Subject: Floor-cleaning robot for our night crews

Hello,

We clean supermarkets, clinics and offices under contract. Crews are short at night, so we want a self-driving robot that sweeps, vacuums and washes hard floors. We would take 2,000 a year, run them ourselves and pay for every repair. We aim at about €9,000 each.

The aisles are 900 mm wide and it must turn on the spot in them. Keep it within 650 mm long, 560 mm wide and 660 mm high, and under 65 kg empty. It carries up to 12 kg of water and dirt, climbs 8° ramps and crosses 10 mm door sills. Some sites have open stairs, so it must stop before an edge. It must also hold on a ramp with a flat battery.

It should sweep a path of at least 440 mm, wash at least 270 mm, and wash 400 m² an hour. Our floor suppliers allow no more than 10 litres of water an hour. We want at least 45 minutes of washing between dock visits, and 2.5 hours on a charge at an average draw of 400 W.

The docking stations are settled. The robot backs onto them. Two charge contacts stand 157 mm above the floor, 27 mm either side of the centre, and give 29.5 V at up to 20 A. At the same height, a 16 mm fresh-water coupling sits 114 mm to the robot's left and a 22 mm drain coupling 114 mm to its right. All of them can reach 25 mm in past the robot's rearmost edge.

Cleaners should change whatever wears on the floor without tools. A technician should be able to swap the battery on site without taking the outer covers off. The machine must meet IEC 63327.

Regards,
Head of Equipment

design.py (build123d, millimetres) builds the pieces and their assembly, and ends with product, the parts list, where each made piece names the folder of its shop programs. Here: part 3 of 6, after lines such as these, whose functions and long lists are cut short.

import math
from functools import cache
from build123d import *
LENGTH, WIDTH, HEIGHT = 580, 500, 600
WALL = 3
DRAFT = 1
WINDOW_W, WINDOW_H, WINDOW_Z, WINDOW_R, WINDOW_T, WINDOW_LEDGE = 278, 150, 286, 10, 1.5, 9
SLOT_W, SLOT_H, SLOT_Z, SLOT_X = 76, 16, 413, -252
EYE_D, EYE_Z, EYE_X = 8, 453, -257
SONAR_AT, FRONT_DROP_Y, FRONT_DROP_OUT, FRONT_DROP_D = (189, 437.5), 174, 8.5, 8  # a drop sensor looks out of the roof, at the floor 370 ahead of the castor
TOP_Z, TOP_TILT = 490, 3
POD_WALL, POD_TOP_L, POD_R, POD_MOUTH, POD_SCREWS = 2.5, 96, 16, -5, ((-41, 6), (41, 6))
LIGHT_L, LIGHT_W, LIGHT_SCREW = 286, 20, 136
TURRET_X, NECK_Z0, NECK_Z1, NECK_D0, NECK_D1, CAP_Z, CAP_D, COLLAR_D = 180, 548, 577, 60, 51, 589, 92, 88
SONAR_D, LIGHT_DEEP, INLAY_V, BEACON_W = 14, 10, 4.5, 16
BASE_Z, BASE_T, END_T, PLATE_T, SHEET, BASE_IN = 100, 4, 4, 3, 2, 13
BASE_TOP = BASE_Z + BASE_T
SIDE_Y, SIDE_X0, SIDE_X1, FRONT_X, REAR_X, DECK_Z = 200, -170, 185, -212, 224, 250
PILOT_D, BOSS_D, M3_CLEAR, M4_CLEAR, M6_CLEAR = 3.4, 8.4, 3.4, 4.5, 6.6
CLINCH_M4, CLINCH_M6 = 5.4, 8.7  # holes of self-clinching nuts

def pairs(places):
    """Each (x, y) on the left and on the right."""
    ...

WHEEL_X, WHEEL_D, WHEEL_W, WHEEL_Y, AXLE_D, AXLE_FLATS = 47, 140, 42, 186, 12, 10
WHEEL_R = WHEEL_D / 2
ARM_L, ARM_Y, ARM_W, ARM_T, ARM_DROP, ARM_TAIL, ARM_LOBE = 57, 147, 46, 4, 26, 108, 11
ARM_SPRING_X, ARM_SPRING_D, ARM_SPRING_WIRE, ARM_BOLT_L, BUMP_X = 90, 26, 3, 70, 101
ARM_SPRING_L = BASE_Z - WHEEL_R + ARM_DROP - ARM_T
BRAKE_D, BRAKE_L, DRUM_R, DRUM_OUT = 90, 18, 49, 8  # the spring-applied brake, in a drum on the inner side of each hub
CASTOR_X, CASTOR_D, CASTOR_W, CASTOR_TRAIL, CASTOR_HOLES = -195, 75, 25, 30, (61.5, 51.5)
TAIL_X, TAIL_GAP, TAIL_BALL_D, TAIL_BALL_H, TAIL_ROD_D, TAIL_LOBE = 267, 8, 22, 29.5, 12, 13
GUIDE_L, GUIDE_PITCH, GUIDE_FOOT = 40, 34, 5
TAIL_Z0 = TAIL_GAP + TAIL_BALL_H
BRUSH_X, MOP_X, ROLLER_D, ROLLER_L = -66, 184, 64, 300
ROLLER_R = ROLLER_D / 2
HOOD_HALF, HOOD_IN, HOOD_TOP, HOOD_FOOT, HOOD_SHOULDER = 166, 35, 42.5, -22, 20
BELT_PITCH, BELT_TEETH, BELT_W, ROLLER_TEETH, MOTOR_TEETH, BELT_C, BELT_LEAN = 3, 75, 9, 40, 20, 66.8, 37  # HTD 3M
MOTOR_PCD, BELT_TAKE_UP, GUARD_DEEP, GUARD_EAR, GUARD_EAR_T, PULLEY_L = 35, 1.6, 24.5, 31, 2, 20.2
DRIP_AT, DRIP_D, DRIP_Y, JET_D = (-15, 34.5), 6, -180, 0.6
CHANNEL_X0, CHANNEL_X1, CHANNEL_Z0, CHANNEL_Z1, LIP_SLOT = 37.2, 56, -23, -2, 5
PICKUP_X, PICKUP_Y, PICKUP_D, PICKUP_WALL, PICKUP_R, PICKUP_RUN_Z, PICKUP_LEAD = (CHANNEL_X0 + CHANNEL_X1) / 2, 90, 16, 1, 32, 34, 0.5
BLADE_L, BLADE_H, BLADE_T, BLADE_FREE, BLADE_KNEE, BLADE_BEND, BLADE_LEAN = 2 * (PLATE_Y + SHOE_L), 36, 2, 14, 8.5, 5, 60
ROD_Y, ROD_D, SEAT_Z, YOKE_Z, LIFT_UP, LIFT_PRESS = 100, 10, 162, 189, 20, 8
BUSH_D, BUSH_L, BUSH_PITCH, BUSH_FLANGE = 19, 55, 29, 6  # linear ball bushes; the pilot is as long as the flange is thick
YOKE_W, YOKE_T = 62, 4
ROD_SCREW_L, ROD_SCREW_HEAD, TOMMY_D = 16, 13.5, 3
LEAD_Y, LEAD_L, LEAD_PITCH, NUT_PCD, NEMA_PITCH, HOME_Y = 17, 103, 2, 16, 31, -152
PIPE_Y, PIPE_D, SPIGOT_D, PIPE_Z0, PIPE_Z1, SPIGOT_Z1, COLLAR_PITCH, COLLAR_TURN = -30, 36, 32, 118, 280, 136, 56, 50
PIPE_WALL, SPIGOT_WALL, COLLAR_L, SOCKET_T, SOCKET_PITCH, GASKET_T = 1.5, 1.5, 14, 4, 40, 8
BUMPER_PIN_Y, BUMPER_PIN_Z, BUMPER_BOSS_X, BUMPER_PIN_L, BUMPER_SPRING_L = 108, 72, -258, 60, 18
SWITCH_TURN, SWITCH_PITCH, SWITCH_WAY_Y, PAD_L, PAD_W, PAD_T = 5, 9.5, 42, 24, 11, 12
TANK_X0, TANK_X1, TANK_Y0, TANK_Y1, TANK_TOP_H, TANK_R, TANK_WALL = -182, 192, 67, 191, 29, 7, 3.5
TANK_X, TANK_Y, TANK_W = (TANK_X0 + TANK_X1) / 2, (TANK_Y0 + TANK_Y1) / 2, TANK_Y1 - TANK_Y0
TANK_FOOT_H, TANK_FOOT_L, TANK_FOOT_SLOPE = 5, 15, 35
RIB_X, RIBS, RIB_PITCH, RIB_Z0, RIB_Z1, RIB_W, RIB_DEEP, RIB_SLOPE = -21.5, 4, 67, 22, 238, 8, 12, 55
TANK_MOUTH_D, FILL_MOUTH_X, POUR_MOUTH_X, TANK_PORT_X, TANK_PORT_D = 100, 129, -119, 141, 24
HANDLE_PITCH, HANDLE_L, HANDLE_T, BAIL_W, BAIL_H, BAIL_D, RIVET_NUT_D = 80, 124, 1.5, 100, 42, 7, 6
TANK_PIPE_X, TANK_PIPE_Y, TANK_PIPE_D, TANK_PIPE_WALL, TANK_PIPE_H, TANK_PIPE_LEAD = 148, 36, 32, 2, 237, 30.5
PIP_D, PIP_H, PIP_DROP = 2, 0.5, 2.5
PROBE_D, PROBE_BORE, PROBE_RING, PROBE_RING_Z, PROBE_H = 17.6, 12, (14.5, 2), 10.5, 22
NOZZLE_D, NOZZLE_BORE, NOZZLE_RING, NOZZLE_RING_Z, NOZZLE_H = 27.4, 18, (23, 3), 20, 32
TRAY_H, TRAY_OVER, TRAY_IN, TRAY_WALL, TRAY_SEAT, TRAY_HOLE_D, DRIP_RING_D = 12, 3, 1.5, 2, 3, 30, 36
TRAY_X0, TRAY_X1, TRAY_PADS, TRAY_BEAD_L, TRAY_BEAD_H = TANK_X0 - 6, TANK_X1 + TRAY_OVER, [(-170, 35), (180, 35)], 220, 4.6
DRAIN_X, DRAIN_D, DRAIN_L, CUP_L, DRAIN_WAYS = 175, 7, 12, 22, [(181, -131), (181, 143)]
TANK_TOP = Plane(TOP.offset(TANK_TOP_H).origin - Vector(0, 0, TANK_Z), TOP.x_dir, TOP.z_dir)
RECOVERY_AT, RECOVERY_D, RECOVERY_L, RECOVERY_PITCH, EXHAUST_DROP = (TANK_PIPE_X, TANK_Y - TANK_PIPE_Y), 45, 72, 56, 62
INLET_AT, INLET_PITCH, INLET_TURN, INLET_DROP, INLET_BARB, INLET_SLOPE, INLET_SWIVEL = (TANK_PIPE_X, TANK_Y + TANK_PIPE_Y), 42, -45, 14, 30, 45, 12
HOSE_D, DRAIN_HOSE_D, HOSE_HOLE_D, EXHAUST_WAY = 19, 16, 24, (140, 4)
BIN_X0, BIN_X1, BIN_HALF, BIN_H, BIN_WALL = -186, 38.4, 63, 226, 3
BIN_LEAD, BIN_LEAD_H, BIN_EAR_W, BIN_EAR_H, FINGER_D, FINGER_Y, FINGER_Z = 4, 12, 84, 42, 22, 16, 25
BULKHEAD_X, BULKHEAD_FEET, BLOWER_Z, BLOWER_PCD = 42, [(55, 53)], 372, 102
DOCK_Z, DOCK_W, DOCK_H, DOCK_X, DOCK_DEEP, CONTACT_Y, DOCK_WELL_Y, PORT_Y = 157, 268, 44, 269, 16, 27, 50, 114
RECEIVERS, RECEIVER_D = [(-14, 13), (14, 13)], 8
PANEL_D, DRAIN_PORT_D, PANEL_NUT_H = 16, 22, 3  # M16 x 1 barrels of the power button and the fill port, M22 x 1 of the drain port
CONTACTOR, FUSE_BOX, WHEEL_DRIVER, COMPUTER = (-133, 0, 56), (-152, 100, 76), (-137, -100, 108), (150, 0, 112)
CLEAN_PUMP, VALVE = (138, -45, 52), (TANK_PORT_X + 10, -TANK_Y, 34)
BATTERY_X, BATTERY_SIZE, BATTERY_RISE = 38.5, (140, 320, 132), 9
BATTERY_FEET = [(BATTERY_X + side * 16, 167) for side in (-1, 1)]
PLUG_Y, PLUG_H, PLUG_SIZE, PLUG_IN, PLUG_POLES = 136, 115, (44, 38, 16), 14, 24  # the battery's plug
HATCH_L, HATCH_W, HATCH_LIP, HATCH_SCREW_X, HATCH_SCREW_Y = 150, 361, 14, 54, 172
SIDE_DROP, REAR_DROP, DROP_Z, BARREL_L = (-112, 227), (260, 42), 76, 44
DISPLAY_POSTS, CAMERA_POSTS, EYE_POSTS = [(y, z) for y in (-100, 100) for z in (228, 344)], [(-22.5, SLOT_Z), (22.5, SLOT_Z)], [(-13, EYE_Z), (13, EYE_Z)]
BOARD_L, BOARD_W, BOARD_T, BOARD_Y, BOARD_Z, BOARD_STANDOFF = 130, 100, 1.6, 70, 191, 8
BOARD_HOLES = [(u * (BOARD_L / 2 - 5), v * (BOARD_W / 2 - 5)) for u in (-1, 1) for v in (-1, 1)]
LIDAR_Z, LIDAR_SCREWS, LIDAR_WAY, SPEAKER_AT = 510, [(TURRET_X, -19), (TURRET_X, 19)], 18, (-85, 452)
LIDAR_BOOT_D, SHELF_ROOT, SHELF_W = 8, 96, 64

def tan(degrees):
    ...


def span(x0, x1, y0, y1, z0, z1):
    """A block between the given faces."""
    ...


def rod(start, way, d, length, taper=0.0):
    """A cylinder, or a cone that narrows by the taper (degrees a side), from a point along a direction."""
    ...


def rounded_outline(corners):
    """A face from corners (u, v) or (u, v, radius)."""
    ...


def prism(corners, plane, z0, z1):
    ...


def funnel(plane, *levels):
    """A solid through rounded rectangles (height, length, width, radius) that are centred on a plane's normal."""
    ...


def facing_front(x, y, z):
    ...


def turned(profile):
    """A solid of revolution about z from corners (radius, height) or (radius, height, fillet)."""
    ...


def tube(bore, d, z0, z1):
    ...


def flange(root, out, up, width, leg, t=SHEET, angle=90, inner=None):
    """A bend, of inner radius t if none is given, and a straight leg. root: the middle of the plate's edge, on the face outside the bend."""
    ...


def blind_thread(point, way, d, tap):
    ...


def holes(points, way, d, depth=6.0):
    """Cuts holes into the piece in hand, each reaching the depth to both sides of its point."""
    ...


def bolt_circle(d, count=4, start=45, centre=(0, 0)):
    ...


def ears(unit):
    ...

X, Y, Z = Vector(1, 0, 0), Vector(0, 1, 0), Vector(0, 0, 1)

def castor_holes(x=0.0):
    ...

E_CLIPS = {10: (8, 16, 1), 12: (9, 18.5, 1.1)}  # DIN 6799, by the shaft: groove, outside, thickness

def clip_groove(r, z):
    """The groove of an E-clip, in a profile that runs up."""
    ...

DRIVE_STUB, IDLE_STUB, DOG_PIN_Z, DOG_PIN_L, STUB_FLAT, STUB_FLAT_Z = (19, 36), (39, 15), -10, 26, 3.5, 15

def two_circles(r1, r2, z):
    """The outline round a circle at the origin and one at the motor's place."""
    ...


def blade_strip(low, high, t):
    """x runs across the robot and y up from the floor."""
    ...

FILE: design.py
def make_squeegee_blade():
    """A flat strip, drawn as the floor bends it."""
    lean = math.radians(BLADE_LEAN)
    lip = (BLADE_KNEE - (BLADE_BEND + BLADE_T) * math.sin(lean)) / math.cos(lean)
    with BuildPart() as blade:
        add(blade_strip(BLADE_KNEE, BLADE_H, BLADE_T))
        add(flange((0, BLADE_KNEE, 0), -Y, Z, BLADE_L, lip, BLADE_T, BLADE_LEAN, BLADE_BEND))
    return blade.part


def make_squeegee_clamp():
    return blade_strip(BLADE_FREE, BLADE_H - 4, SHEET)


def make_pickup():
    with BuildPart() as pickup:
        with BuildLine(Plane.YZ) as path:
            FilletPolyline((0, CHANNEL_Z0), (0, PICKUP_RUN_Z), (PICKUP_Y, PICKUP_RUN_Z), radius=PICKUP_R)
        with BuildSketch(Plane.XY.offset(CHANNEL_Z0)):
            Circle(PICKUP_D / 2)
            Circle(PICKUP_D / 2 - PICKUP_WALL, mode=Mode.SUBTRACT)
        sweep(path=path.line)
        chamfer([end.outer_wire().edge() for end in pickup.faces().filter_by(GeomType.PLANE)], PICKUP_LEAD)  # leads into the hood and the hose
    return pickup.part


DRIP_L, DRIP_HOLES, PLUG_L = HOOD_HALF - 1 - DRIP_Y, [40 + 40 * k for k in range(8)], 8


def make_drip_tube():
    with BuildPart() as drip:
        add(tube(DRIP_D - 2, DRIP_D, 0, DRIP_L))
        holes([(DRIP_D / 2, 0, z) for z in DRIP_HOLES], X, JET_D, 2)
        holes([(0, 0, DRIP_L)], Z, DRIP_D - 1.9, PLUG_L)
    return drip.part


def make_spigot():
    with BuildPart() as spigot:
        add(tube(SPIGOT_D - 2 * SPIGOT_WALL, SPIGOT_D, ROLLER_R + HOOD_IN, SPIGOT_Z1))
    return spigot.part


def make_suction_pipe():
    with BuildPart() as pipe:
        add(tube(PIPE_D - 2 * PIPE_WALL, PIPE_D, PIPE_Z0, PIPE_Z1))
    return pipe.part


# ---- Lifts ----


def flanged_sleeve(bore, length, pitch, foot, screw=M4_CLEAR):
    """The bore is that at the narrow end of its core pin."""
    r = bore / 2 + 2.8
    with BuildPart() as sleeve:
        with BuildSketch():
            SlotCenterToCenter(pitch, 12, rotation=90)
            Circle(r + 3.6)
        extrude(amount=foot, taper=DRAFT)
        add(rod((0, 0, length), -Z, 2 * r, length, -0.6))
        add(rod((0, 0, length), -Z, bore, length, -0.6), mode=Mode.SUBTRACT)
        add([rod((0, side * pitch / 2, 0), Z, screw, foot, -DRAFT) for side in (-1, 1)], mode=Mode.SUBTRACT)
    return sleeve.part


GUIDE_BORE = TAIL_ROD_D + 0.2


def guide_bush_blank():
    return flanged_sleeve(TAIL_ROD_D - 0.7, GUIDE_L, GUIDE_PITCH, GUIDE_FOOT)


def make_guide_bush():
    with BuildPart() as bush:
        add(guide_bush_blank())
        add(rod((0, 0, 0), Z, GUIDE_BORE, GUIDE_L), mode=Mode.SUBTRACT)
    return bush.part


def make_pipe_collar():
    return flanged_sleeve(PIPE_D + 0.2, COLLAR_L, COLLAR_PITCH, SOCKET_T, M3_CLEAR)


ROD_Z0 = ROLLER_R + HOOD_TOP
GUIDE_CLIPS = (SEAT_Z - 1, YOKE_Z + YOKE_T)
# Rods: diameter, height of the foot and of the clips in the robot, thread in the foot and its depth, height of the tommy hole over the foot
GUIDE_ROD = (ROD_D, ROD_Z0, GUIDE_CLIPS, 6, 16, 98)
TAIL_ROD = (TAIL_ROD_D, TAIL_Z0, (BASE_TOP,), 8, 23, 36)


def rod_profile(d, foot, clips):
    """The rod's own z starts at its foot."""
    r, grooves = d / 2, [z - foot - 0.025 for z in clips]
    top = grooves[-1] + 5
    return [(0, 0), (r - 0.3, 0), (r, 0.3), *[corner for z in grooves for corner in clip_groove(r, z)], (r, top - 0.8), (r - 0.8, top), (0, top)]


def clipped_rod(d, foot, clips, thread, tap, tommy):
    with BuildPart() as bar:
        add(turned(rod_profile(d, foot, clips)))
        add(blind_thread((0, 0, 0), Z, thread, tap), mode=Mode.SUBTRACT)
        holes([(0, 0, tommy)], X, TOMMY_D, d)  # a pin holds the rod while it is tightened
    return bar.part


def make_guide_rod():
    return clipped_rod(*GUIDE_ROD)


def make_tail_rod():
    return clipped_rod(*TAIL_ROD)


def make_yoke():
    half = [(12, -ROD_Y - 12, 9), (12, -72, 10), (YOKE_W / 2, -48, 16), (YOKE_W / 2, 41, 10), (12, 63, 10), (12, ROD_Y + 12, 9)]
    with BuildPart() as yoke:
        add(prism([*half, *[(-x, y, r) for x, y, r in half[::-1]]], Plane.XY, 0, YOKE_T))
        holes([(0, side * ROD_Y, 0) for side in (-1, 1)], Z, ROD_D + 0.5)
        holes([(0, PIPE_Y, 0)], Z, PIPE_D + 4)
        holes([(0, LEAD_Y, 0)], Z, 22.3)  # NEMA 17 face
        holes([(x, y, 0) for x, y in bolt_circle(NEMA_PITCH * math.sqrt(2), centre=(0, LEAD_Y))], Z, M3_CLEAR)
    return yoke.part

# ---- Tanks, dust box and dock block ----


@cache
def tank_body(wall=0.0):
    """Stands on z = 0, and is symmetric about y = 0."""
    run, r, half = TANK_FOOT_H / tan(TANK_FOOT_SLOPE), TANK_R + 1, TANK_W / 2 - wall
    x0, x1 = TANK_X0 + TANK_FOOT_L, TANK_X1 - TANK_FOOT_L
    top = [(x, TANK_TOP.origin.Z + (x - TANK_TOP.origin.X) * tan(TOP_TILT), r) for x in (TANK_X1, TANK_X0)]
    outline = rounded_outline([(TANK_X0, 0, r), (x0, 0, r), (x0 + run, TANK_FOOT_H, 6), (x1 - run, TANK_FOOT_H, 6), (x1, 0, r), (TANK_X1, 0, r), *top]).outer_wire()
    grow, mouth = 2 * wall * tan(RIB_SLOPE / 2), RIB_W + 2 * RIB_DEEP / tan(RIB_SLOPE)
    on_ribs = lambda edge, y: abs(abs(edge.center().Y) - y) < 0.01 and abs(edge.center().X - RIB_X) < RIBS * RIB_PITCH / 2 and RIB_Z0 - 3 < edge.center().Z < RIB_Z1 + 3
    with BuildPart() as body:
        extrude(Plane.XZ * Face(outline.offset_2d(-wall) if wall else outline), amount=half, both=True)
        fillet([edge for edge in body.edges() if abs(edge.center().Y) > half - 0.01], TANK_R - wall)
        for side in (-1, 1):
            with BuildSketch(Plane.XZ.offset(side * half)):
                with Locations((RIB_X, (RIB_Z0 + RIB_Z1) / 2)), GridLocations(RIB_PITCH, 0, RIBS, 1):
                    SlotOverall(RIB_Z1 - RIB_Z0 + grow, mouth + grow, rotation=90)
            extrude(amount=-side * RIB_DEEP, taper=90 - RIB_SLOPE, mode=Mode.SUBTRACT)
        fillet([edge for edge in body.edges() if on_ribs(edge, half)], 6.5 - wall)
        fillet([edge for edge in body.edges() if on_ribs(edge, half - RIB_DEEP)], 2.5 + wall)
    return body.part


def tank_pipes():
    return ears((TANK_PIPE_X, 0, 2 * TANK_PIPE_Y))


def handle_feet():
    return bolt_circle(HANDLE_PITCH, 2, 0, (TANK_X, 0))


def tank_holes(recovery):
    """(point, the way into the tank, diameter). The recovery tank has its pipes, and a second mouth, far from them, to pour and rinse it by."""
    top = [(FILL_MOUTH_X, TANK_MOUTH_D), *[(POUR_MOUTH_X, TANK_MOUTH_D)] * recovery, *[(x, RIVET_NUT_D) for x, y in handle_feet()]]
    floor = [(TANK_PORT_X, 0, TANK_PORT_D), *[(x, y, TANK_PIPE_D) for x, y in tank_pipes()] * recovery]
    return [(TANK_TOP.from_local_coords((x, 0, 0)), -TANK_TOP.z_dir, d) for x, d in top] + [(Vector(x, y, TANK_FOOT_H), Z, d) for x, y, d in floor]


def drilled_tank(recovery):
    with BuildPart() as tank:
        add(tank_body() - tank_body(TANK_WALL))
        for point, way, d in tank_holes(recovery):
            holes([point], way, d, TANK_WALL + 0.5)
    return tank.part


def make_tank():
    return drilled_tank(False)


def make_recovery_tank():
    return drilled_tank(True)


def make_standpipe():
    """Its countersunk foot slides over a spigot's O-ring; a head's two pips snap into the holes at its top."""
    r, bore, lead = TANK_PIPE_D / 2, TANK_PIPE_D / 2 - TANK_PIPE_WALL, TANK_PIPE_LEAD / 2
    with BuildPart() as pipe:
        add(turned([(lead, 0), (r, 0), (r, TANK_PIPE_H), (bore, TANK_PIPE_H), (bore, lead - bore)]))
        holes([(0, 0, TANK_PIPE_H - PIP_DROP)], X, PIP_D, TANK_PIPE_D)
    return pipe.part


def tray_pan(wall=0.0):
    """Two hollow beads stiffen its floor, and clear the hatch's screws."""
    slope, length, y = TRAY_IN / TRAY_H, TRAY_X1 - TRAY_X0, HATCH_SCREW_Y - TANK_Y
    insets = [(z, (TRAY_H - z) * slope + wall * math.hypot(1, slope)) for z in (wall, TRAY_H + wall)]
    pan = funnel(Plane(((TRAY_X0 + TRAY_X1) / 2, 0, 0)), *[(z, length - 2 * d, TANK_W + 2 * (TRAY_OVER - d), TANK_R + TRAY_OVER - d) for z, d in insets])
    levels = [(wall - 1, 18 + wall), (TRAY_BEAD_H - TRAY_WALL + wall, 10 + wall)]
    return pan - [funnel(Plane((0, side * y, 0)), *[(z, TRAY_BEAD_L + w, w, w / 3) for z, w in levels]) for side in (-1, 1)]


def tray_nozzle(wall=0.0):
    """The drain goes through the deck into a rubber cup."""
    return rod((DRAIN_X, 0, TRAY_WALL), -Z, DRAIN_D + 0.4 - 2 * wall, DRAIN_L + TRAY_WALL, 0.6)


def make_tank_tray():
    """It centres a tank, catches what drips from it and drains that to the floor. It lifts out without tools."""
    with BuildPart() as tray:
        add(tray_pan() - tray_pan(TRAY_WALL))
        for x, y in pairs(TRAY_PADS):  # under the tank's feet
            add(funnel(Plane((x, y, 0)), (1, 14, 24, 3), (TRAY_SEAT, 13, 23, 2.5)))
        add(tray_nozzle())
        add(tray_nozzle(1.5), mode=Mode.SUBTRACT)
        holes([(x, y, 0) for x, y in [(TANK_PORT_X, 0), *tank_pipes()]], Z, TRAY_HOLE_D)
    return tray.part


def make_drip_ring():
    """Glued to a tray, it hugs a socket or spigot and keeps drips off the deck."""
    with BuildPart() as seal:
        add(tube(NOZZLE_D - 0.4, DRIP_RING_D, 0, SHEET))
    return seal.part


def bin_body(wall=0.0, past=0.0):
    """Its foot is bevelled at both ends, and finds its way between the stops and the gasket."""
    length, taper = BIN_X1 - BIN_X0 - 2 * wall, 2 * tan(DRAFT)
    levels = ((wall, 2 * BIN_LEAD * (1 - wall / BIN_LEAD_H)), (BIN_LEAD_H, 0), (BIN_H + past, 0))
    return funnel(Plane(((BIN_X0 + BIN_X1) / 2, 0, 0)), *[(z, length - lead - taper * (BIN_H - z), 2 * (BIN_HALF - wall) - taper * (BIN_H - z), 14 - wall - taper * (BIN_H - z) / 2) for z, lead in levels])


STANDPIPE_H, BIN_OUTLET_D, BAG_Z0 = 165, 50, 14  # the inlet stands high in the bag, so dirt cannot run back
BIN_EARS_X = (BIN_X0 + BIN_WALL / 2, BIN_X1 - BIN_WALL / 2)


def dust_box_blank():
    half, top = BIN_EAR_W / 2, BIN_H + BIN_EAR_H
    ear = prism([(-half, BIN_H), (half, BIN_H), (half - 4, top, 14), (4 - half, top, 14)], Plane.YZ, BIN_X0, BIN_X1)
    with BuildPart() as box:
        add(bin_body() - bin_body(BIN_WALL, 1))
        for x in BIN_EARS_X:  # it is lifted by two ears
            add(ear & prism([(x - BIN_WALL / 2, BIN_H), (x + BIN_WALL / 2, BIN_H), (x + 1.05, top), (x - 1.05, top)], Plane.XZ, -half, half))
        add(rod((BRUSH_X, PIPE_Y, 1), Z, PIPE_D + 5.6, STANDPIPE_H - 1, 0.6))  # its taper closes on the suction pipe
        add([rod((BRUSH_X, PIPE_Y, 0), Z, PIPE_D + 0.8, STANDPIPE_H, 0.6), rod((BRUSH_X, PIPE_Y, 0), Z, PIPE_D + 6.5, 4, 42)], mode=Mode.SUBTRACT)
        holes([(BIN_X1, 0, BLOWER_Z - DECK_Z)], X, BIN_OUTLET_D, 8)
    return box.part


def finger_holes():
    return [(x, y, BIN_H + FINGER_Z) for x, y in pairs([(x, FINGER_Y) for x in BIN_EARS_X])]


def make_dust_box():
    with BuildPart() as box:
        add(dust_box_blank())
        holes(finger_holes(), X, FINGER_D)
    return box.part


def bin_lid_body(wall=0.0):
    centre, length, inset = Plane(((BIN_X0 + BIN_X1) / 2, 0, 0)), BIN_X1 - BIN_X0, 2 * BIN_WALL + 0.3
    plug = [(-10 + wall, length - inset - 0.6 - 2 * wall, 2 * BIN_HALF - inset - 0.6 - 2 * wall, 10.7 - wall), (2.2 + wall, length - inset - 2 * wall, 2 * BIN_HALF - inset - 2 * wall, 11 - wall)]
    grip = funnel(centre, (-11, 110 + 2 * wall, 13 + 2 * wall, 4 + wall), (8 + wall, 106 + 2 * wall, 9 + 2 * wall, 3 + wall))
    return funnel(centre, *plug), grip


def make_dust_box_lid():
    (plug, hollow), (dish, grip) = bin_lid_body(), bin_lid_body(2.2)
    with BuildPart() as lid:
        add(funnel(Plane(((BIN_X0 + BIN_X1) / 2, 0, 0)), *[(z, BIN_X1 - BIN_X0, 2 * BIN_HALF, 14) for z in (0, 2.2)]))
        add([span(x - 1.9, x + 1.9, -BIN_EAR_W / 2 - 0.5, BIN_EAR_W / 2 + 0.5, 0, 3) for x in BIN_EARS_X], mode=Mode.SUBTRACT)  # clears the ears
        add(plug)
        add(dish, mode=Mode.SUBTRACT)
        add(grip & span(-LENGTH, LENGTH, -WIDTH, WIDTH, -9, 20))
        add(hollow, mode=Mode.SUBTRACT)
    return lid.part


def make_blower_gasket():
    with BuildPart() as gasket:
        add(tube(54, 84, 0, GASKET_T))
    return gasket.part


def dock_cup(wall=0.0):
    """The face lies on z = 0 and looks toward +z."""
    return funnel(Plane.XY, (-DOCK_DEEP - wall, DOCK_W - 2 * wall, DOCK_H - 2 * wall, 8 - wall), (-wall, DOCK_W - 0.8 - 2 * wall, DOCK_H - 0.8 - 2 * wall, 7.6 - wall))


def dock_wells(wall=0.0):
    return [rod((side * DOCK_WELL_Y, 0, REAR_X - DOCK_X + WALL - 1.2 * wall), Z, 9 + 2 * wall, DOCK_X - REAR_X - WALL + (1 if wall < 1 else 0.5), -1) for side in (-1, 1)]


def make_dock_block():
    with BuildPart() as block:
        add(dock_cup() - dock_cup(WALL))
        add(dock_wells(2.5))
        add(dock_wells(), mode=Mode.SUBTRACT)
        holes([(side * DOCK_WELL_Y, 0, REAR_X - DOCK_X) for side in (-1, 1)], Z, M4_CLEAR)
        holes([(side * CONTACT_Y, 0, 0) for side in (-1, 1)], Z, M6_CLEAR)
        holes([(x, 0, 0) for x in (-PORT_Y, 0)], Z, PANEL_D + 0.3)
        holes([(PORT_Y, 0, 0)], Z, DRAIN_PORT_D + 0.3)
        holes([(x, y, 0) for x, y in RECEIVERS], Z, RECEIVER_D + 0.1)
    return block.part


CONTACT_PROFILE = [(0, -14), (2.3, -14), (3, -13.3), (3, -2), (2.3, -2), (2.3, 0), (11, 0), (11, 2.5), (10, 3.5), (0, 3.5)]  # M6 stud


def make_charge_contact():
    with BuildPart() as contact:
        add(turned(CONTACT_PROFILE))
    return contact.part


# ---- Springs: (wire, outside diameter, active coils, free length, fitted length) ----

ARM_SPRING = (ARM_SPRING_WIRE, ARM_SPRING_D, 7, 66, ARM_SPRING_L)
TAIL_SPRING = (2.2, 23.8, 10, 98, BASE_Z - GUIDE_FOOT - TAIL_Z0)
LOAD_SPRING = (1.4, 15.5, 5.5, 29, YOKE_Z - SEAT_Z - 1)
MOP_SPRING = (1.8, 16.5, 4, 27, LOAD_SPRING[-1])  # stiffer than the brush's: pressing behind the axle lifts the robot on its wheel springs
BUMPER_SPRING = (0.9, 12, 4, 24, BUMPER_SPRING_L)


def coil(wire, d, coils, free, fitted):
    with BuildPart() as spring:
        add(tube(d - 2 * wire, d, 0, fitted))
    return spring.part


def make_arm_spring():
    return coil(*ARM_SPRING)


def make_tail_spring():
    return coil(*TAIL_SPRING)


def make_load_spring():
    return coil(*LOAD_SPRING)


def make_mop_spring():
    return coil(*MOP_SPRING)


def make_bumper_spring():
    return coil(*BUMPER_SPRING)


# ---- Circuit boards ----


def bare_board(length, width, places):
    with BuildPart() as board:
        with BuildSketch():
            RectangleRounded(length, width, 2)
            with Locations(*places):
                Circle(1.6, mode=Mode.SUBTRACT)
        extrude(amount=BOARD_T)
    return board.part


def make_power_board():
    return bare_board(BOARD_L, BOARD_W, BOARD_HOLES)


def make_control_board():
    return bare_board(BOARD_L, BOARD_W, BOARD_HOLES)


def make_light_board():
    return bare_board(LIGHT_L, LIGHT_W, [(-LIGHT_SCREW, 0), (LIGHT_SCREW, 0)])


# ---- Standard parts ----


def unit(adds, cuts=()):
    """A bought piece, from the solids that make it up and those cut from it."""
    with BuildPart() as piece:
        add(list(adds))
        if cuts:
            add(list(cuts), mode=Mode.SUBTRACT)
    return piece.part


def hexagon(across, z0, z1):
    return prism(bolt_circle(across / math.cos(math.pi / 6), 6, 0), Plane.XY, z0, z1)


def make_button_screw(d, length):
    r, high = {3: 2.85, 4: 3.8, 5: 4.75, 6: 5.25}[d], 0.55 * d
    return unit([turned([(0, -length), (0.39 * d, -length), (d / 2, 0.12 * d - length), (d / 2, 0), (r, 0), (r, 0.15 * high), (0.9 * r, 0.45 * high), (0.42 * r + 0.3, high), (0, high)])], [hexagon(0.6 * d, 0.4 * high, high)])


def make_pan_screw(d, length, tip=0.8):
    r, high = 0.95 * d, 0.83 * d
    cross = [span(-u, u, -v, v, 0.45 * high, high) for u, v in ((0.45 * d, 0.1 * d), (0.1 * d, 0.45 * d))]
    return unit([turned([(0, -length), (d / 2 - tip * d / 2, -length), (d / 2, tip * d - length), (d / 2, 0), (r, 0), (r, 0.55 * high), (0.65 * r, high), (0, high)])], cross)


def make_countersunk_screw():
    """ISO 10642, M6."""
    return unit([turned([(0, -ROD_SCREW_L), (2.4, -ROD_SCREW_L), (3, 0.6 - ROD_SCREW_L), (3, -3.72), (6.72, 0), (0, 0)])], [hexagon(4, -2.6, 0)])


SHOULDER_SCREWS = {5: (4, 7, 9, 4), 8: (6, 11, 13, 5.5)}  # by the shoulder: thread, its length, head, its height


def make_shoulder_screw(d, length):
    """The origin lies on the shoulder's end."""
    thread, long, head, high = SHOULDER_SCREWS[d]
    top = length + high
    return unit([turned([(0, -long), (thread / 2, -long), (thread / 2, 0), (d / 2, 0), (d / 2, length), (head / 2, length), (head / 2, top), (0, top)])], [hexagon(d / 2, top - 0.55 * high, top)])


def make_set_screw():
    return unit([turned([(0, -4), (1.55, -4), (2, -3.5), (2, 0), (0, 0)])], [hexagon(2, -1.55, 0)])


def make_rubber_foot(d, high):
    return unit([turned([(0, -high), (0.42 * d, -high), (d / 2, 0), (0, 0)])])


def make_thumb_screw(length=10, neck=6):
    return unit([turned([(0, -length), (2, -length), (2, 0), (4, 0), (4, neck), (6, neck), (6, neck + 6, 1), (0, neck + 6)])])


def make_low_thumb_screw():
    return unit([turned([(0, -10), (2, -10), (2, 0), (8, 0), (8, 3.5, 0.6), (0, 3.5)])])


def make_rivet_nut():
    """M4, with a closed end; drawn before it is set"""
    r = RIVET_NUT_D / 2
    return unit([turned([(0, -16), (r, -16), (r, 0), (4.5, 0), (4.5, 1), (2.35, 1), (2.35, -5), (2, -5), (2, -13), (0, -13)])])


def make_nut(d, across, high):
    return unit([hexagon(across, 0, high)], [rod((0, 0, 0), Z, d, high)])


def make_lock_nut(d):
    """ISO 10511."""
    across, metal, high = {3: (5.5, 2.4, 4), 4: (7, 3.2, 5), 6: (10, 5.2, 7), 12: (18, 10.8, 14.4)}[d]
    return unit([hexagon(across, 0, metal), turned([(0, metal), (0.47 * across, metal), (0.4 * across, high), (0, high)])], [rod((0, 0, 0), Z, d, high)])


def make_clinch_nut(d):
    shank, body, high = {4: (CLINCH_M4, 7.9, 2), 6: (CLINCH_M6, 11, 4)}[d]
    return unit([tube(d, shank, -0.9, 0), tube(d, body, 0, high)])


def make_e_clip(shaft):
    groove, outside, t = E_CLIPS[shaft]
    return unit([tube(groove, outside, 0, t)], [prism([(0, 0.7 - groove / 2), (outside / 2 + 1, -shaft / 2), (outside / 2 + 1, shaft / 2), (0, groove / 2 - 0.7)], Plane.XY, 0, t)])


def make_ring(bore, d, z0, z1):
    return unit([tube(bore, d, z0, z1)])


def make_o_ring(bore, cord):
    return unit([Solid.make_torus((bore + cord) / 2, cord / 2)])


def make_pin(d, length):
    return unit([rod((0, 0, 0), Z, d, length)])


def make_flanged_bush(bore, length):
    """The flange lies on z = 0, the sleeve runs down."""
    return unit([tube(bore + 0.05, bore + 2, -length, 0), tube(bore + 0.05, bore + 8, 0, 1)])


def make_linear_bush():
    """Long, with a pilot under its oval flange; the flange's seat lies on z = 0."""
    oval = rod((0, 0, 0), Z, 40, BUSH_FLANGE) & span(-12.5, 12.5, -20, 20, 0, BUSH_FLANGE)
    return unit([oval, rod((0, 0, -BUSH_FLANGE), Z, BUSH_D, BUSH_L)], [rod((0, 0, -BUSH_FLANGE), Z, ROD_D + 0.02, BUSH_L), *[rod((x, y, 0), Z, M4_CLEAR, BUSH_FLANGE) for x, y in ears((0, 0, BUSH_PITCH))]])


def make_grommet(hole, t):
    r = hole / 2
    return unit([turned([(r - 2, -t - 2), (r, -t - 2), (r + 1.2, -t), (r, -t), (r, 0), (r + 2.5, 0), (r + 2.5, 2), (r - 2, 2)])])




def make_tyre():
    return unit([turned([(57, 0), (WHEEL_R, 0, 7), (WHEEL_R, WHEEL_W, 7), (57, WHEEL_W)])])


BRAKE_Z = 4.2 - DRUM_OUT


def make_hub_rotor():
    w = WHEEL_W
    return unit([turned([(10.05, -DRUM_OUT), (DRUM_R, -DRUM_OUT, 2), (DRUM_R, 1), (57, 1), (57, w - 1), (50, w - 1), (46, w - 3), (20, w - 3), (16, w), (0, w), (0, w - 7), (50, w - 7), (50, 6), (BRAKE_D / 2 + 0.5, 6), (BRAKE_D / 2 + 0.5, BRAKE_Z - 0.2), (10.05, BRAKE_Z - 0.2)])], [hexagon(6, w - 4, w)])  # the socket works the brake's release, for towing


AXLE_SHOULDER, AXLE_END = ARM_Y + ARM_W / 2 - WHEEL_Y, ARM_Y - ARM_W / 2 - 17 - WHEEL_Y


def make_hub_stator():
    shank = rod((0, 0, AXLE_END), Z, AXLE_D, AXLE_SHOULDER - AXLE_END) & span(-9, 9, -AXLE_FLATS / 2, AXLE_FLATS / 2, AXLE_END, 0)
    return unit([shank, turned([(0, AXLE_SHOULDER), (10, AXLE_SHOULDER), (10, BRAKE_Z + BRAKE_L), (49.5, BRAKE_Z + BRAKE_L), (49.5, WHEEL_W - 9), (10, WHEEL_W - 9), (10, WHEEL_W - 7.05), (0, WHEEL_W - 7.05)])])


def make_hub_brake():
    """Its springs clamp a disc of the rotor whenever its coil is dead. 8 N m a wheel are twice what holds the laden robot on 10 degrees."""
    return unit([tube(20, BRAKE_D, BRAKE_Z, BRAKE_Z + BRAKE_L)])


CASTOR_AXLE = (-CASTOR_TRAIL, 0, CASTOR_D / 2 - BASE_Z)


def make_castor_plate():
    race = turned([(0, -16.5), (7, -16.5), (7.5, -14.2), (5, -14.2), (5, -6.9), (23, -6.9), (18, -2.5), (0, -2.5)])
    return unit([funnel(Plane.XY, (-2.5, 77, 67, 6), (0, 77, 67, 6)), race], [rod((x, y, -3), Z, M6_CLEAR, 4) for x, y in castor_holes()])


def make_castor_fork():
    x, _, z = CASTOR_AXLE
    side = prism([(25, -11.5), (25, -20), (x + 9, z - 10, 9), (x - 12, z - 10, 9), (-25, -11.5)], Plane.XZ, -18.5, 18.5)
    return unit([side - span(-60, 60, -16, 16, -100, -14), rod((0, 0, -11.6), Z, 50, 4.6), rod((x, -23, z), Y, 8, 46)], [rod((0, 0, -15), Z, 10.2, 10)])


def make_castor_wheel():
    r, w = CASTOR_D / 2, CASTOR_W / 2
    return unit([Plane(CASTOR_AXLE, X, Y) * turned([(4.1, -15.8), (9, -15.8), (9, -5), (26, -5), (27, -w), (r, -w, 4), (r, w, 4), (27, w), (26, 5), (9, 5), (9, 15.8), (4.1, 15.8)])])


def make_tail_ball():
    """A ball in a 36 mm cup; the cup's top lies on z = 0, under the M8 x 20 stem."""
    r = TAIL_BALL_D / 2
    cup = turned([(0, -22), (r + 0.4, -22), (18, r - TAIL_BALL_H), (18, 0, 4.3), (4, 0), (4, 19.2), (3.2, 20), (0, 20)])
    return unit([cup, Solid.make_sphere(r, Plane.XY.offset(r - TAIL_BALL_H))])


def make_round_motor(d, gear, length, boss, pcd, thread):
    """The face lies on z = 0 and the body runs down; gear is the length of the gearbox or front cap."""
    r = d / 2
    body = turned([(0, -length), (r - 1.5, -length), (r - 0.3, 1.2 - length), (r - 0.3, -gear), (r, -gear), (r, 0), (boss / 2, 0), (boss / 2, 2.5), (4.02, 2.5), (4.02, -15), (0, -15)])
    return unit([body], [rod((x, y, 0), -Z, thread, 8) for x, y in bolt_circle(pcd)])


def make_motor_shaft(length, tapped=False):
    return unit([rod((0, 0, -14.95), Z, 8, length + 14.95)], [span(3, 5, -5, 5, 4, length), *[rod((0, 0, length), -Z, 4, 10)] * tapped])


def belt_geometry():
    """Pitch radii, the slope of the runs and their length."""
    r1, r2 = (n * BELT_PITCH / (2 * math.pi) for n in (ROLLER_TEETH, MOTOR_TEETH))
    a = math.asin((r1 - r2) / BELT_C)
    return r1, r2, a, BELT_C * math.cos(a)


def belt_point(s, h):
    """The point s along the belt from the top of the roller's pulley, and h outside the pitch line."""
    r1, r2, a, run = belt_geometry()
    wrap = r2 * (math.pi - 2 * a)
    if s < run:
        return (r1 + h) * math.sin(a) + s * math.cos(a), (r1 + h) * math.cos(a) - s * math.sin(a)
    if s < run + wrap:
        t = math.pi / 2 - a - (s - run) / r2
        return BELT_C + (r2 + h) * math.cos(t), (r2 + h) * math.sin(t)
    if s < 2 * run + wrap:
        s -= run + wrap
        return BELT_C + (r2 + h) * math.sin(a) - s * math.cos(a), -(r2 + h) * math.cos(a) - s * math.sin(a)
    t = a - math.pi / 2 - (s - 2 * run - wrap) / r1
    return (r1 + h) * math.cos(t), (r1 + h) * math.sin(t)


def make_belt():
    r1, r2, a, run = belt_geometry()
    teeth = [belt_point((k + 0.5) * BELT_PITCH + u, h) for k in range(BELT_TEETH) for u, h in ((-0.9, -0.36), (-0.45, -1.5), (0.45, -1.5), (0.9, -0.36))]
    inside = Wire.make_polygon([(x, y, -BELT_W / 2) for x, y in teeth])
    return unit([Solid.extrude(Face(two_circles(r1 + 0.8, r2 + 0.8, -BELT_W / 2), [inside]), Z * BELT_W)])


PULLEY_HUB, PULLEY_MID = 7.5, 13.85


def make_pulley(teeth, centre_x, tooth):
    """Its grooves are clocked to that tooth of the belt."""
    r = teeth * BELT_PITCH / (2 * math.pi) - 0.38
    x, y = belt_point((tooth + 0.5) * BELT_PITCH, 0)
    first = math.atan2(y, x - centre_x)
    rim = [((r - deep) * math.cos(t), (r - deep) * math.sin(t)) for k in range(teeth) for u, deep in ((-1.05, 0), (-0.6, 1.28), (0.6, 1.28), (1.05, 0)) for t in [first + 2 * math.pi * k / teeth + u / r]]
    flanges = [rod((0, 0, z), Z, 2 * r + 4, 1.2) for z in (PULLEY_HUB, PULLEY_L - 1.2)]
    return unit([rod((0, 0, 0), Z, 16, PULLEY_HUB), *flanges, prism(rim, Plane.XY, PULLEY_HUB + 1.2, PULLEY_L - 1.2)], [rod((0, 0, 0), Z, 8, PULLEY_L), rod((0, 0, PULLEY_HUB / 2), X, 4, 9)])


def roller_sockets():
    half = ROLLER_L / 2
    return [rod((0, 0, -half), Z, 12.05, 24), rod((0, 0, half), -Z, 12.05, 16), span(-DOG_PIN_L / 2 - 1, DOG_PIN_L / 2 + 1, -1.65, 1.65, half - 8, half)]


def make_brush_roller():
    half = ROLLER_L / 2
    row = Face(Wire.make_polygon([(14, -1.5, -half + 3), (ROLLER_R - 0.15, -3, -half + 3), (ROLLER_R - 0.15, 3, -half + 3), (14, 1.5, -half + 3)]))
    helix = Solid.extrude_linear_with_rotation(row, (0, 0, 0), (0, 0, ROLLER_L - 6), 120)
    return unit([rod((0, 0, -half), Z, 34, ROLLER_L), *[helix.rotate(Axis.Z, 60 * k) for k in range(6)]], roller_sockets())


def make_mop_roller():
    half = ROLLER_L / 2
    return unit([turned([(0, -half), (ROLLER_R, -half, 4), (ROLLER_R, half, 4), (0, half)])], roller_sockets())


def nema_holes():
    return bolt_circle(NEMA_PITCH * math.sqrt(2))


def make_lift_motor():
    corners = [(u * a, v * b) for u, v in ((1, 1), (-1, 1), (-1, -1), (1, -1)) for a, b in ((21.15, 17), (17, 21.15))[::u * v]]
    return unit([prism(corners, Plane.XY, -34, 0), rod((0, 0, 0), Z, 22, 2)], [rod((0, 0, -20), Z, 8.04, 23), *[rod((x, y, 0), -Z, 3, 4.5) for x, y in nema_holes()]])


def make_lead_screw():
    return unit([rod((0, 0, -19.95), Z, 8, LEAD_L + 19.95)])


def make_lead_nut():
    return unit([tube(8, 22, 0, 3.5), tube(8, 10.2, 3.5, 15)], [rod((x, y, 0), Z, 3.5, 4) for x, y in bolt_circle(NUT_PCD, start=0)])


def make_barrel_sensor():
    return unit([turned([(0, 0), (5.3, 0), (6, 0.7), (6, 36), (5, 36), (5, 40), (2.5, BARREL_L), (0, BARREL_L)])])


def make_switch_case():
    tags = [span(x - 1.6, x + 1.6, -9.3, -2, 3, 3.5) for x in (-8, 0.8, 8)]
    return unit([span(-9.9, 9.9, -2.9, 7.3, 0, 6.4), *tags], [rod((d * SWITCH_PITCH / 2, 0, 0), Z, 2.35, 7) for d in (-1, 1)])


def make_switch_lever():
    return unit([prism([(-9, 7.3), (-7.5, 7.3), (-7.5, 7.6), (7.1, 10.9), (7, 11.2), (-9, 7.7)], Plane.XY, 1.4, 5)])


def eared(solids, pitch, cuts=()):
    """A unit that stands on a foot with a screw hole at each end of y."""
    return unit([*solids, funnel(Plane.XY, (0, 20, pitch + 10, 3), (3, 20, pitch + 10, 3))], [*cuts, *[rod((0, d * pitch / 2, 0), Z, M4_CLEAR, 4) for d in (-1, 1)]])


def case(length, width, z0, z1, r=3):
    return funnel(Plane.XY, (z0, length, width, r), (z1, length, width, r))


def make_contactor():
    return eared([case(40, 42, 0, 42), *[rod((0, y, 42), Z, 6, 10) for y in (-11, 11)], span(-8, 8, -1, 1, 42, 54)], CONTACTOR[2])


def make_fuse_box():
    return eared([case(24, 62, 0, 18), case(20, 30, 18, 25), *[rod((0, y, 18), Z, 5, 9) for y in (-22, 22)]], FUSE_BOX[2])


def make_wheel_driver():
    fins = [span(x, x + 4, -50, 50, 24, 31) for x in range(-26, 28, 8)]
    return eared([case(88, 94, 0, 30), *[span(x, x + 9, -40, 40, 30, 36) for x in (-41, 32)]], WHEEL_DRIVER[2], fins)


def make_computer():
    fins = [span(-37, 37, y, y + 4, 46, 61) for y in range(-42, 42, 8)]
    return eared([case(70, 98, 0, 60), *[rod((29, y, 44), Z, 8, 56, 1) for y in (-44, 44)]], COMPUTER[2], fins)


EXHAUST_X, EXHAUST_OUT = EXHAUST_WAY[0] - RECOVERY_AT[0], RECOVERY_D / 2 + 6


def ring_groove(r, z, ring):
    """In a profile that runs up; the O-ring fills 70 % of it."""
    bore, cord = ring
    return [(r, z - 0.67 * cord), (bore / 2, z - 0.67 * cord), (bore / 2, z + 0.67 * cord), (r, z + 0.67 * cord)]


def deck_spigot():
    """It rises from under the deck, through the tray, into a standpipe."""
    r = NOZZLE_D / 2
    return turned([(0, -SOCKET_T), (r, -SOCKET_T), *ring_groove(r, NOZZLE_RING_Z, NOZZLE_RING), (r, NOZZLE_H - 6), (NOZZLE_BORE / 2 + 1, NOZZLE_H), (0, NOZZLE_H)])


def on_studs(solids, cuts, pitch, turn=0):
    """A unit that hangs under the deck by two ears."""
    return unit([*solids, case(pitch + 10, 14, -SOCKET_T, 0).rotate(Axis.Z, turn)], [*cuts, *[rod((x, y, 0), -Z, M3_CLEAR, 5) for x, y in bolt_circle(pitch, 2, turn)]])


def make_recovery_blower():
    """The outlet points toward -y."""
    outlet, mouth = (EXHAUST_X, -12, -EXHAUST_DROP), EXHAUST_OUT - 12
    ways = [rod((0, 0, -20), Z, NOZZLE_BORE, NOZZLE_H + 20), rod((0, 0, -20), -Z, RECOVERY_D - 4, 14), rod((0, 0, -34), -Z, 5.04, 14), rod((EXHAUST_X, -11, -34), -Z, 13.6, EXHAUST_DROP - 28), rod(outlet, -Y, 14, mouth)]
    return on_studs([rod((0, 0, 0), -Z, RECOVERY_D, RECOVERY_L), deck_spigot(), rod(outlet, -Y, PICKUP_D, mouth)], ways, RECOVERY_PITCH)


def inlet_way():
    """Down the inlet socket's barb, into the hose's loop."""
    return (X.rotate(Axis.Z, INLET_SWIVEL) - Z * tan(INLET_SLOPE)).normalized()


def make_inlet_socket():
    knee = Vector(0, 0, -INLET_DROP)
    elbow = lambda d, length: [rod(knee, Z, d + 1, INLET_DROP), Solid.make_sphere(d / 2 + 1, Plane(knee)), rod(knee, inlet_way(), d, length)]
    return on_studs([deck_spigot(), *elbow(PICKUP_D, INLET_BARB)], [rod((0, 0, -1), Z, NOZZLE_BORE, NOZZLE_H + 1), *elbow(PICKUP_D - 2 * PICKUP_WALL, INLET_BARB + 1)], INLET_PITCH, INLET_TURN)


def make_recovery_impeller():
    vanes = [span(7, 18, -0.4, 0.4, -31, -22).rotate(Axis.Z, 40 * k) for k in range(9)]
    return unit([turned([(0, -47.95), (2.5, -47.95), (2.5, -33.95), (5, -33.95), (5, -32), (18.5, -32), (18.5, -30.5), (4, -30.5), (0, -24)]), *vanes])


def make_metering_pump():
    return eared([rod((0, 0, 0), Z, 29, 42), case(38, 38, 42, 60, 12), *[rod((0, y, 60), Z, 5, 8) for y in (-8, 8)]], CLEAN_PUMP[2])


def make_water_valve():
    return eared([case(26, 20, 0, 28), case(32, 16, 28, 38), *[rod((x, 0, 38), Z, 5, 8) for x in (-10, 10)]], VALVE[2])


def plug_body(grow=0.0):
    """The origin lies on the battery's face."""
    length, width, high = PLUG_SIZE
    return funnel(Plane.YZ, *[(x, width + 2 * grow, high + 2 * grow, 3 + grow) for x in (PLUG_IN - length, PLUG_IN)])


def make_battery():
    """Its socket is sunk in its front, so nothing live stands out; two pockets in its top have a bar each to lift it by."""
    length, width, high = BATTERY_SIZE
    top = BATTERY_RISE + high
    feet = [span(-24, 24, side * (width / 2 - 12), side * (width / 2 + out), 0, z) for side in (-1, 1) for out, z in ((0, BATTERY_RISE), (14, 3))]
    grips = [funnel(Plane((0, side * 112, top)), (-26, 100, 56, 8), (0, 104, 60, 10)) - rod((-length / 2, side * 112, top - 5), X, 9, length) for side in (-1, 1)]
    screw_holes = [rod((x - BATTERY_X, y, 0), Z, M4_CLEAR, 6) for x, y in pairs(BATTERY_FEET)]
    return unit([case(length, width, BATTERY_RISE, top, 8), *feet], [Pos(-length / 2, PLUG_Y, PLUG_H) * plug_body(-0.03), *grips, *screw_holes])


def make_battery_plug():
    return unit([plug_body(), *[rod((PLUG_IN - PLUG_SIZE[0] + 8, side * PLUG_SIZE[1] / 2, -6), Z, 6, 12) for side in (-1, 1)]])


def on_posts(solids, places, length):
    """A unit that stands off the front wall on tapped posts; it keeps the product's y and z."""
    return unit([*solids, *[rod((0, y, z), -X, 7, length) for y, z in places]], [rod((0, y, z), -X, 3, 6) for y, z in places])

def make_display():
    return on_posts([span(-23, -14, -124, 124, WINDOW_Z - 68, WINDOW_Z + 68), span(-14, -8, -60, 60, WINDOW_Z - 10, WINDOW_Z + 60)], DISPLAY_POSTS, 15)


def make_depth_camera():
    face = FRONT_X - SLOT_X - WALL
    return on_posts([funnel(facing_front(0, 0, SLOT_Z), (face - 25, 90, 25, 11), (face, 90, 25, 11))], CAMERA_POSTS, 13)


def make_eye_camera():
    face = FRONT_X - EYE_X - WALL
    return on_posts([span(-22, -18, -17, 17, EYE_Z - 15, EYE_Z + 15), rod((-22, 0, EYE_Z), -X, 14, face - 22)], EYE_POSTS, 19)


def make_side_camera():
    v = POD_SCREWS[0][1]
    return unit([span(-30, 30, -1.5, 11.5, -12, 14), span(-46, 46, v - 4.5, v + 4.5, -WALL - 2, -WALL)], [rod((u, v, -9), Z, M3_CLEAR, 9) for u, v in POD_SCREWS])


def make_sonar():
    return unit([turned([(0, -14), (8.5, -14), (8.5, -WALL + 0.5), (SONAR_D / 2, -WALL + 0.5), (SONAR_D / 2, 1), (0, 1)])])


def make_front_drop_sensor():
    return unit([case(12, 12, -WALL + 0.5 - 14, -WALL + 0.5, 1), rod((0, 0, 0), -Z, FRONT_DROP_D, WALL)])


def make_lidar():
    z0, z1 = NECK_Z0 - LIDAR_Z, NECK_Z1 - LIDAR_Z
    shell = turned([(0, 0), (NECK_D0 / 2, 0), (NECK_D0 / 2, z0), (NECK_D1 / 2, z1), (0, z1), (0, z1 - 6), (22, z1 - 6), (22, z0 - 4), (3.02, z0 - 4), (3.02, z0 - 14), (0, z0 - 14)])
    boots = [rod((x, 0, 0), -Z, LIDAR_BOOT_D, 5) for x in (0, LIDAR_WAY)]  # they lead its cables through the shelf
    return unit([shell, *boots], [rod((LIDAR_WAY, 0, -5), Z, 3, z1 + 5), *[rod((0, y, z), Z * way, 3, 5) for y, z, way in lidar_holes()]])


def lidar_holes():
    return [(y, 0, 1) for x, y in LIDAR_SCREWS] + [(y, NECK_Z1 - LIDAR_Z, -1) for y in (-14, 14)]


def make_lidar_mirror():
    z = NECK_Z0 - LIDAR_Z
    return unit([rod((0, 0, z - 13.95), Z, 6, 12), rod((0, 0, z - 3.95), Z, 26, 26.9)], [prism([(-14, z), (-14, z + 30), (14, z + 30), (14, z + 28)], Plane.XZ, -14, 14)])


def make_beacon():
    return unit([span(2.5 - CAP_D / 2, -NECK_D1 / 2 + 0.9, -BEACON_W / 2, BEACON_W / 2, 0.5, CAP_Z - NECK_Z1)], [rod((-38, -BEACON_W / 2, 7), Y, 4, 1), rod((-38, BEACON_W / 2, 7), -Y, 4, 1)])


def make_rear_receiver():
    return unit([turned([(0, -10), (RECEIVER_D / 2 + 0.5, -10), (RECEIVER_D / 2 + 0.5, -WALL), (RECEIVER_D / 2, -WALL), (RECEIVER_D / 2, 0.5), (0, 0.5)])])


def make_blower():
    shell = turned([(24, 0), (56, 0), (56, 8), (52, 8), (52, 40, 4), (36, 44), (36, 104, 4), (0, 104), (0, 60), (4.02, 60), (4.02, 36), (48, 36), (48, 8), (24, 8)])
    outlets = [rod((x, y, 30), Z, 9, 16) for x, y in bolt_circle(84, 10)]
    return unit([shell], [*outlets, *[rod((x, y, 0), Z, 4, 7) for x, y in bolt_circle(BLOWER_PCD, 3, 90)]])


def make_impeller():
    vanes = [span(16, 45, -0.5, 0.5, 11, 26).rotate(Axis.Z, 40 * k) for k in range(9)]
    return unit([turned([(0, 14), (7, 25), (46, 25), (46, 27), (10, 27), (10, 35.95), (4, 35.95), (4, 59.95), (0, 59.95)]), *vanes])


def standpipe_d(z):
    """The dust box's pipe, outside."""
    return PIPE_D + 5.6 - 2 * (z - 1) * tan(0.6)


def make_dust_bag():
    x0, x1 = BIN_X0 + 12, BIN_X1 - 42
    return unit([span(x0, x1, -54, 54, BAG_Z0, BIN_H - 16)], [span(x0 + 1, x1 - 1, -53, 53, BAG_Z0 + 3, BIN_H - 17), rod((BRUSH_X, PIPE_Y, BAG_Z0), Z, standpipe_d(BAG_Z0) - 0.8, 4)])


DUST_FLAP_AT = (17.5, 0, 3.5)


def make_dust_valve():
    """Pushed into the top of the dust box's pipe, which lies on z = 0."""
    x, _, z = DUST_FLAP_AT
    bore = PIPE_D + 0.8 - 2 * STANDPIPE_H * tan(0.6)
    lugs = [span(x - 3, x + 1.5, side * 5.2, side * 7.2, 1, z + 1.5) for side in (-1, 1)]
    return unit([tube(bore - 3, bore + 0.04, -8, 0), tube(bore - 3, 39, 0, 2), *lugs, rod((x, -6, z), Y, 1.2, 12)])


def make_dust_flap():
    """The air lifts it; its weight shuts it."""
    x, _, z = DUST_FLAP_AT
    return unit([rod((0, 0, 2), Z, 34, 1) - [span(x - 4, x, side * 5, side * 9, 0, 4) for side in (-1, 1)], rod((x, -5, z), Y, 2.8, 10), span(x - 4, x, -5, 5, 2.5, 3.5)], [rod((x, -6, z), Y, 1.4, 12)])


def make_filter():
    return unit([turned([(0, -32), (48, -32), (48, -6), (BIN_OUTLET_D / 2 + 0.75, -6), (BIN_OUTLET_D / 2 + 0.75, -0.8), (22, -0.8), (22, -14), (0, -14)])])


def tank_bung():
    """Dished, with a rib to pull it by; its bead snaps under the tank's wall."""
    r, under = TANK_MOUTH_D / 2, -TANK_WALL
    dish = turned([(0, under - 3.5), (r - 1, under - 3.5), (r + 0.9, under - 1), (r + 0.2, under), (r + 0.2, 0), (r + 4.5, 0), (r + 4.5, 3, 1.5), (r - 3.5, 3), (r - 4, under - 1), (0, under - 1)])
    return [dish, span(-2, 2, 3 - r, r - 3, under - 1, 3)]


def make_tank_cap():
    return unit(tank_bung())


def make_vent_cap():
    """A float in its pocket lets air in and out, and shuts against water; the float is not drawn"""
    return unit([*tank_bung(), rod((-20, 0, -16), Z, 16, 17)], [rod((-20, 0, -16), Z, 12, 14), rod((-20, 0, -3), Z, 5, 5)])


BAIL_Z = HANDLE_T + BAIL_D / 2


def make_tank_handle():
    """The plate, with an eye for each end of the bail."""
    eyes = [rod((side * HANDLE_L / 2, 0, BAIL_Z), X * -side, BAIL_D + 2, 6) + span(side * HANDLE_L / 2, side * (HANDLE_L / 2 - 6), -2, 2, 0, BAIL_Z) for side in (-1, 1)]
    return unit([case(HANDLE_L, 36, 0, HANDLE_T), *eyes], [rod((-HANDLE_L / 2, 0, BAIL_Z + 0.1), X, BAIL_D + 0.2, HANDLE_L), *[rod((x - TANK_X, y, 0), Z, M4_CLEAR, 2) for x, y in handle_feet()]])


def make_tank_bail():
    """It lies folded on the plate."""
    right = [(HANDLE_L / 2, 0), (BAIL_W / 2, 0), (BAIL_W / 2, BAIL_H)]
    with BuildPart() as bail:
        with BuildLine(Plane.XY.offset(BAIL_Z)) as path:
            FilletPolyline(*right, *[(-x, y) for x, y in right[::-1]], radius=5.5)
        with BuildSketch(Plane((HANDLE_L / 2, 0, BAIL_Z), z_dir=X)):
            Circle(BAIL_D / 2)
        sweep(path=path.line)
    return bail.part


def make_tank_valve():
    """z = 0 is the underside of the tank's floor; its flange stays 2 above the feet, and its windows begin at the floor. The poppet is not drawn"""
    r, bore = TANK_PORT_D / 2, PROBE_D / 2 + 0.2
    body = turned([(bore + 2, -3), (r + 3, -3), (r + 3, 0), (r, 0), (r, 18), (0, 18), (0, 16), (bore, 16), (bore, -1.5)])
    return unit([body], [span(-u, u, -v, v, TANK_WALL, TANK_WALL + 11) for u, v in ((r, 5.25), (5.25, r))])


SOCKET_L, FILL_BARB_L, FILL_BARB_DROP = 36, 22, 16


def tank_socket(barb, bore, branch=(), branch_bore=()):
    """Its collar rises through deck and tray, and its probe's crown lifts the tank's poppet."""
    r, top = PROBE_D / 2, SHEET + TRAY_WALL + SHEET
    low = [(0, -SOCKET_L), (barb / 2, -SOCKET_L), (barb / 2, -24), (10, -24), (10, -SOCKET_T), (NOZZLE_D / 2, -SOCKET_T), (NOZZLE_D / 2, top), (r, top)]
    body = turned([*low, *ring_groove(r, PROBE_RING_Z, PROBE_RING), (r, PROBE_H - 5), (PROBE_BORE / 2 + 1, PROBE_H), (0, PROBE_H)])
    sill = SHEET + TRAY_SEAT + TANK_FOOT_H + TANK_WALL
    windows = [span(-u, u, -v, v, sill, PROBE_H) for u, v in ((r, 4.25), (4.25, r))]
    return on_studs([body, *branch], [rod((0, 0, -22), Z, PROBE_BORE, PROBE_H + 22), rod((0, 0, -SOCKET_L), Z, bore, SOCKET_L), *windows, *branch_bore], SOCKET_PITCH)


def make_tank_socket():
    """The dock fills the clean tank through its side barb."""
    return tank_socket(6, 4, *[[rod((0, 0, -FILL_BARB_DROP), Y, d, FILL_BARB_L)] for d in (6, 4)])


def make_drain_socket():
    return tank_socket(PROBE_BORE + 2, PROBE_BORE)
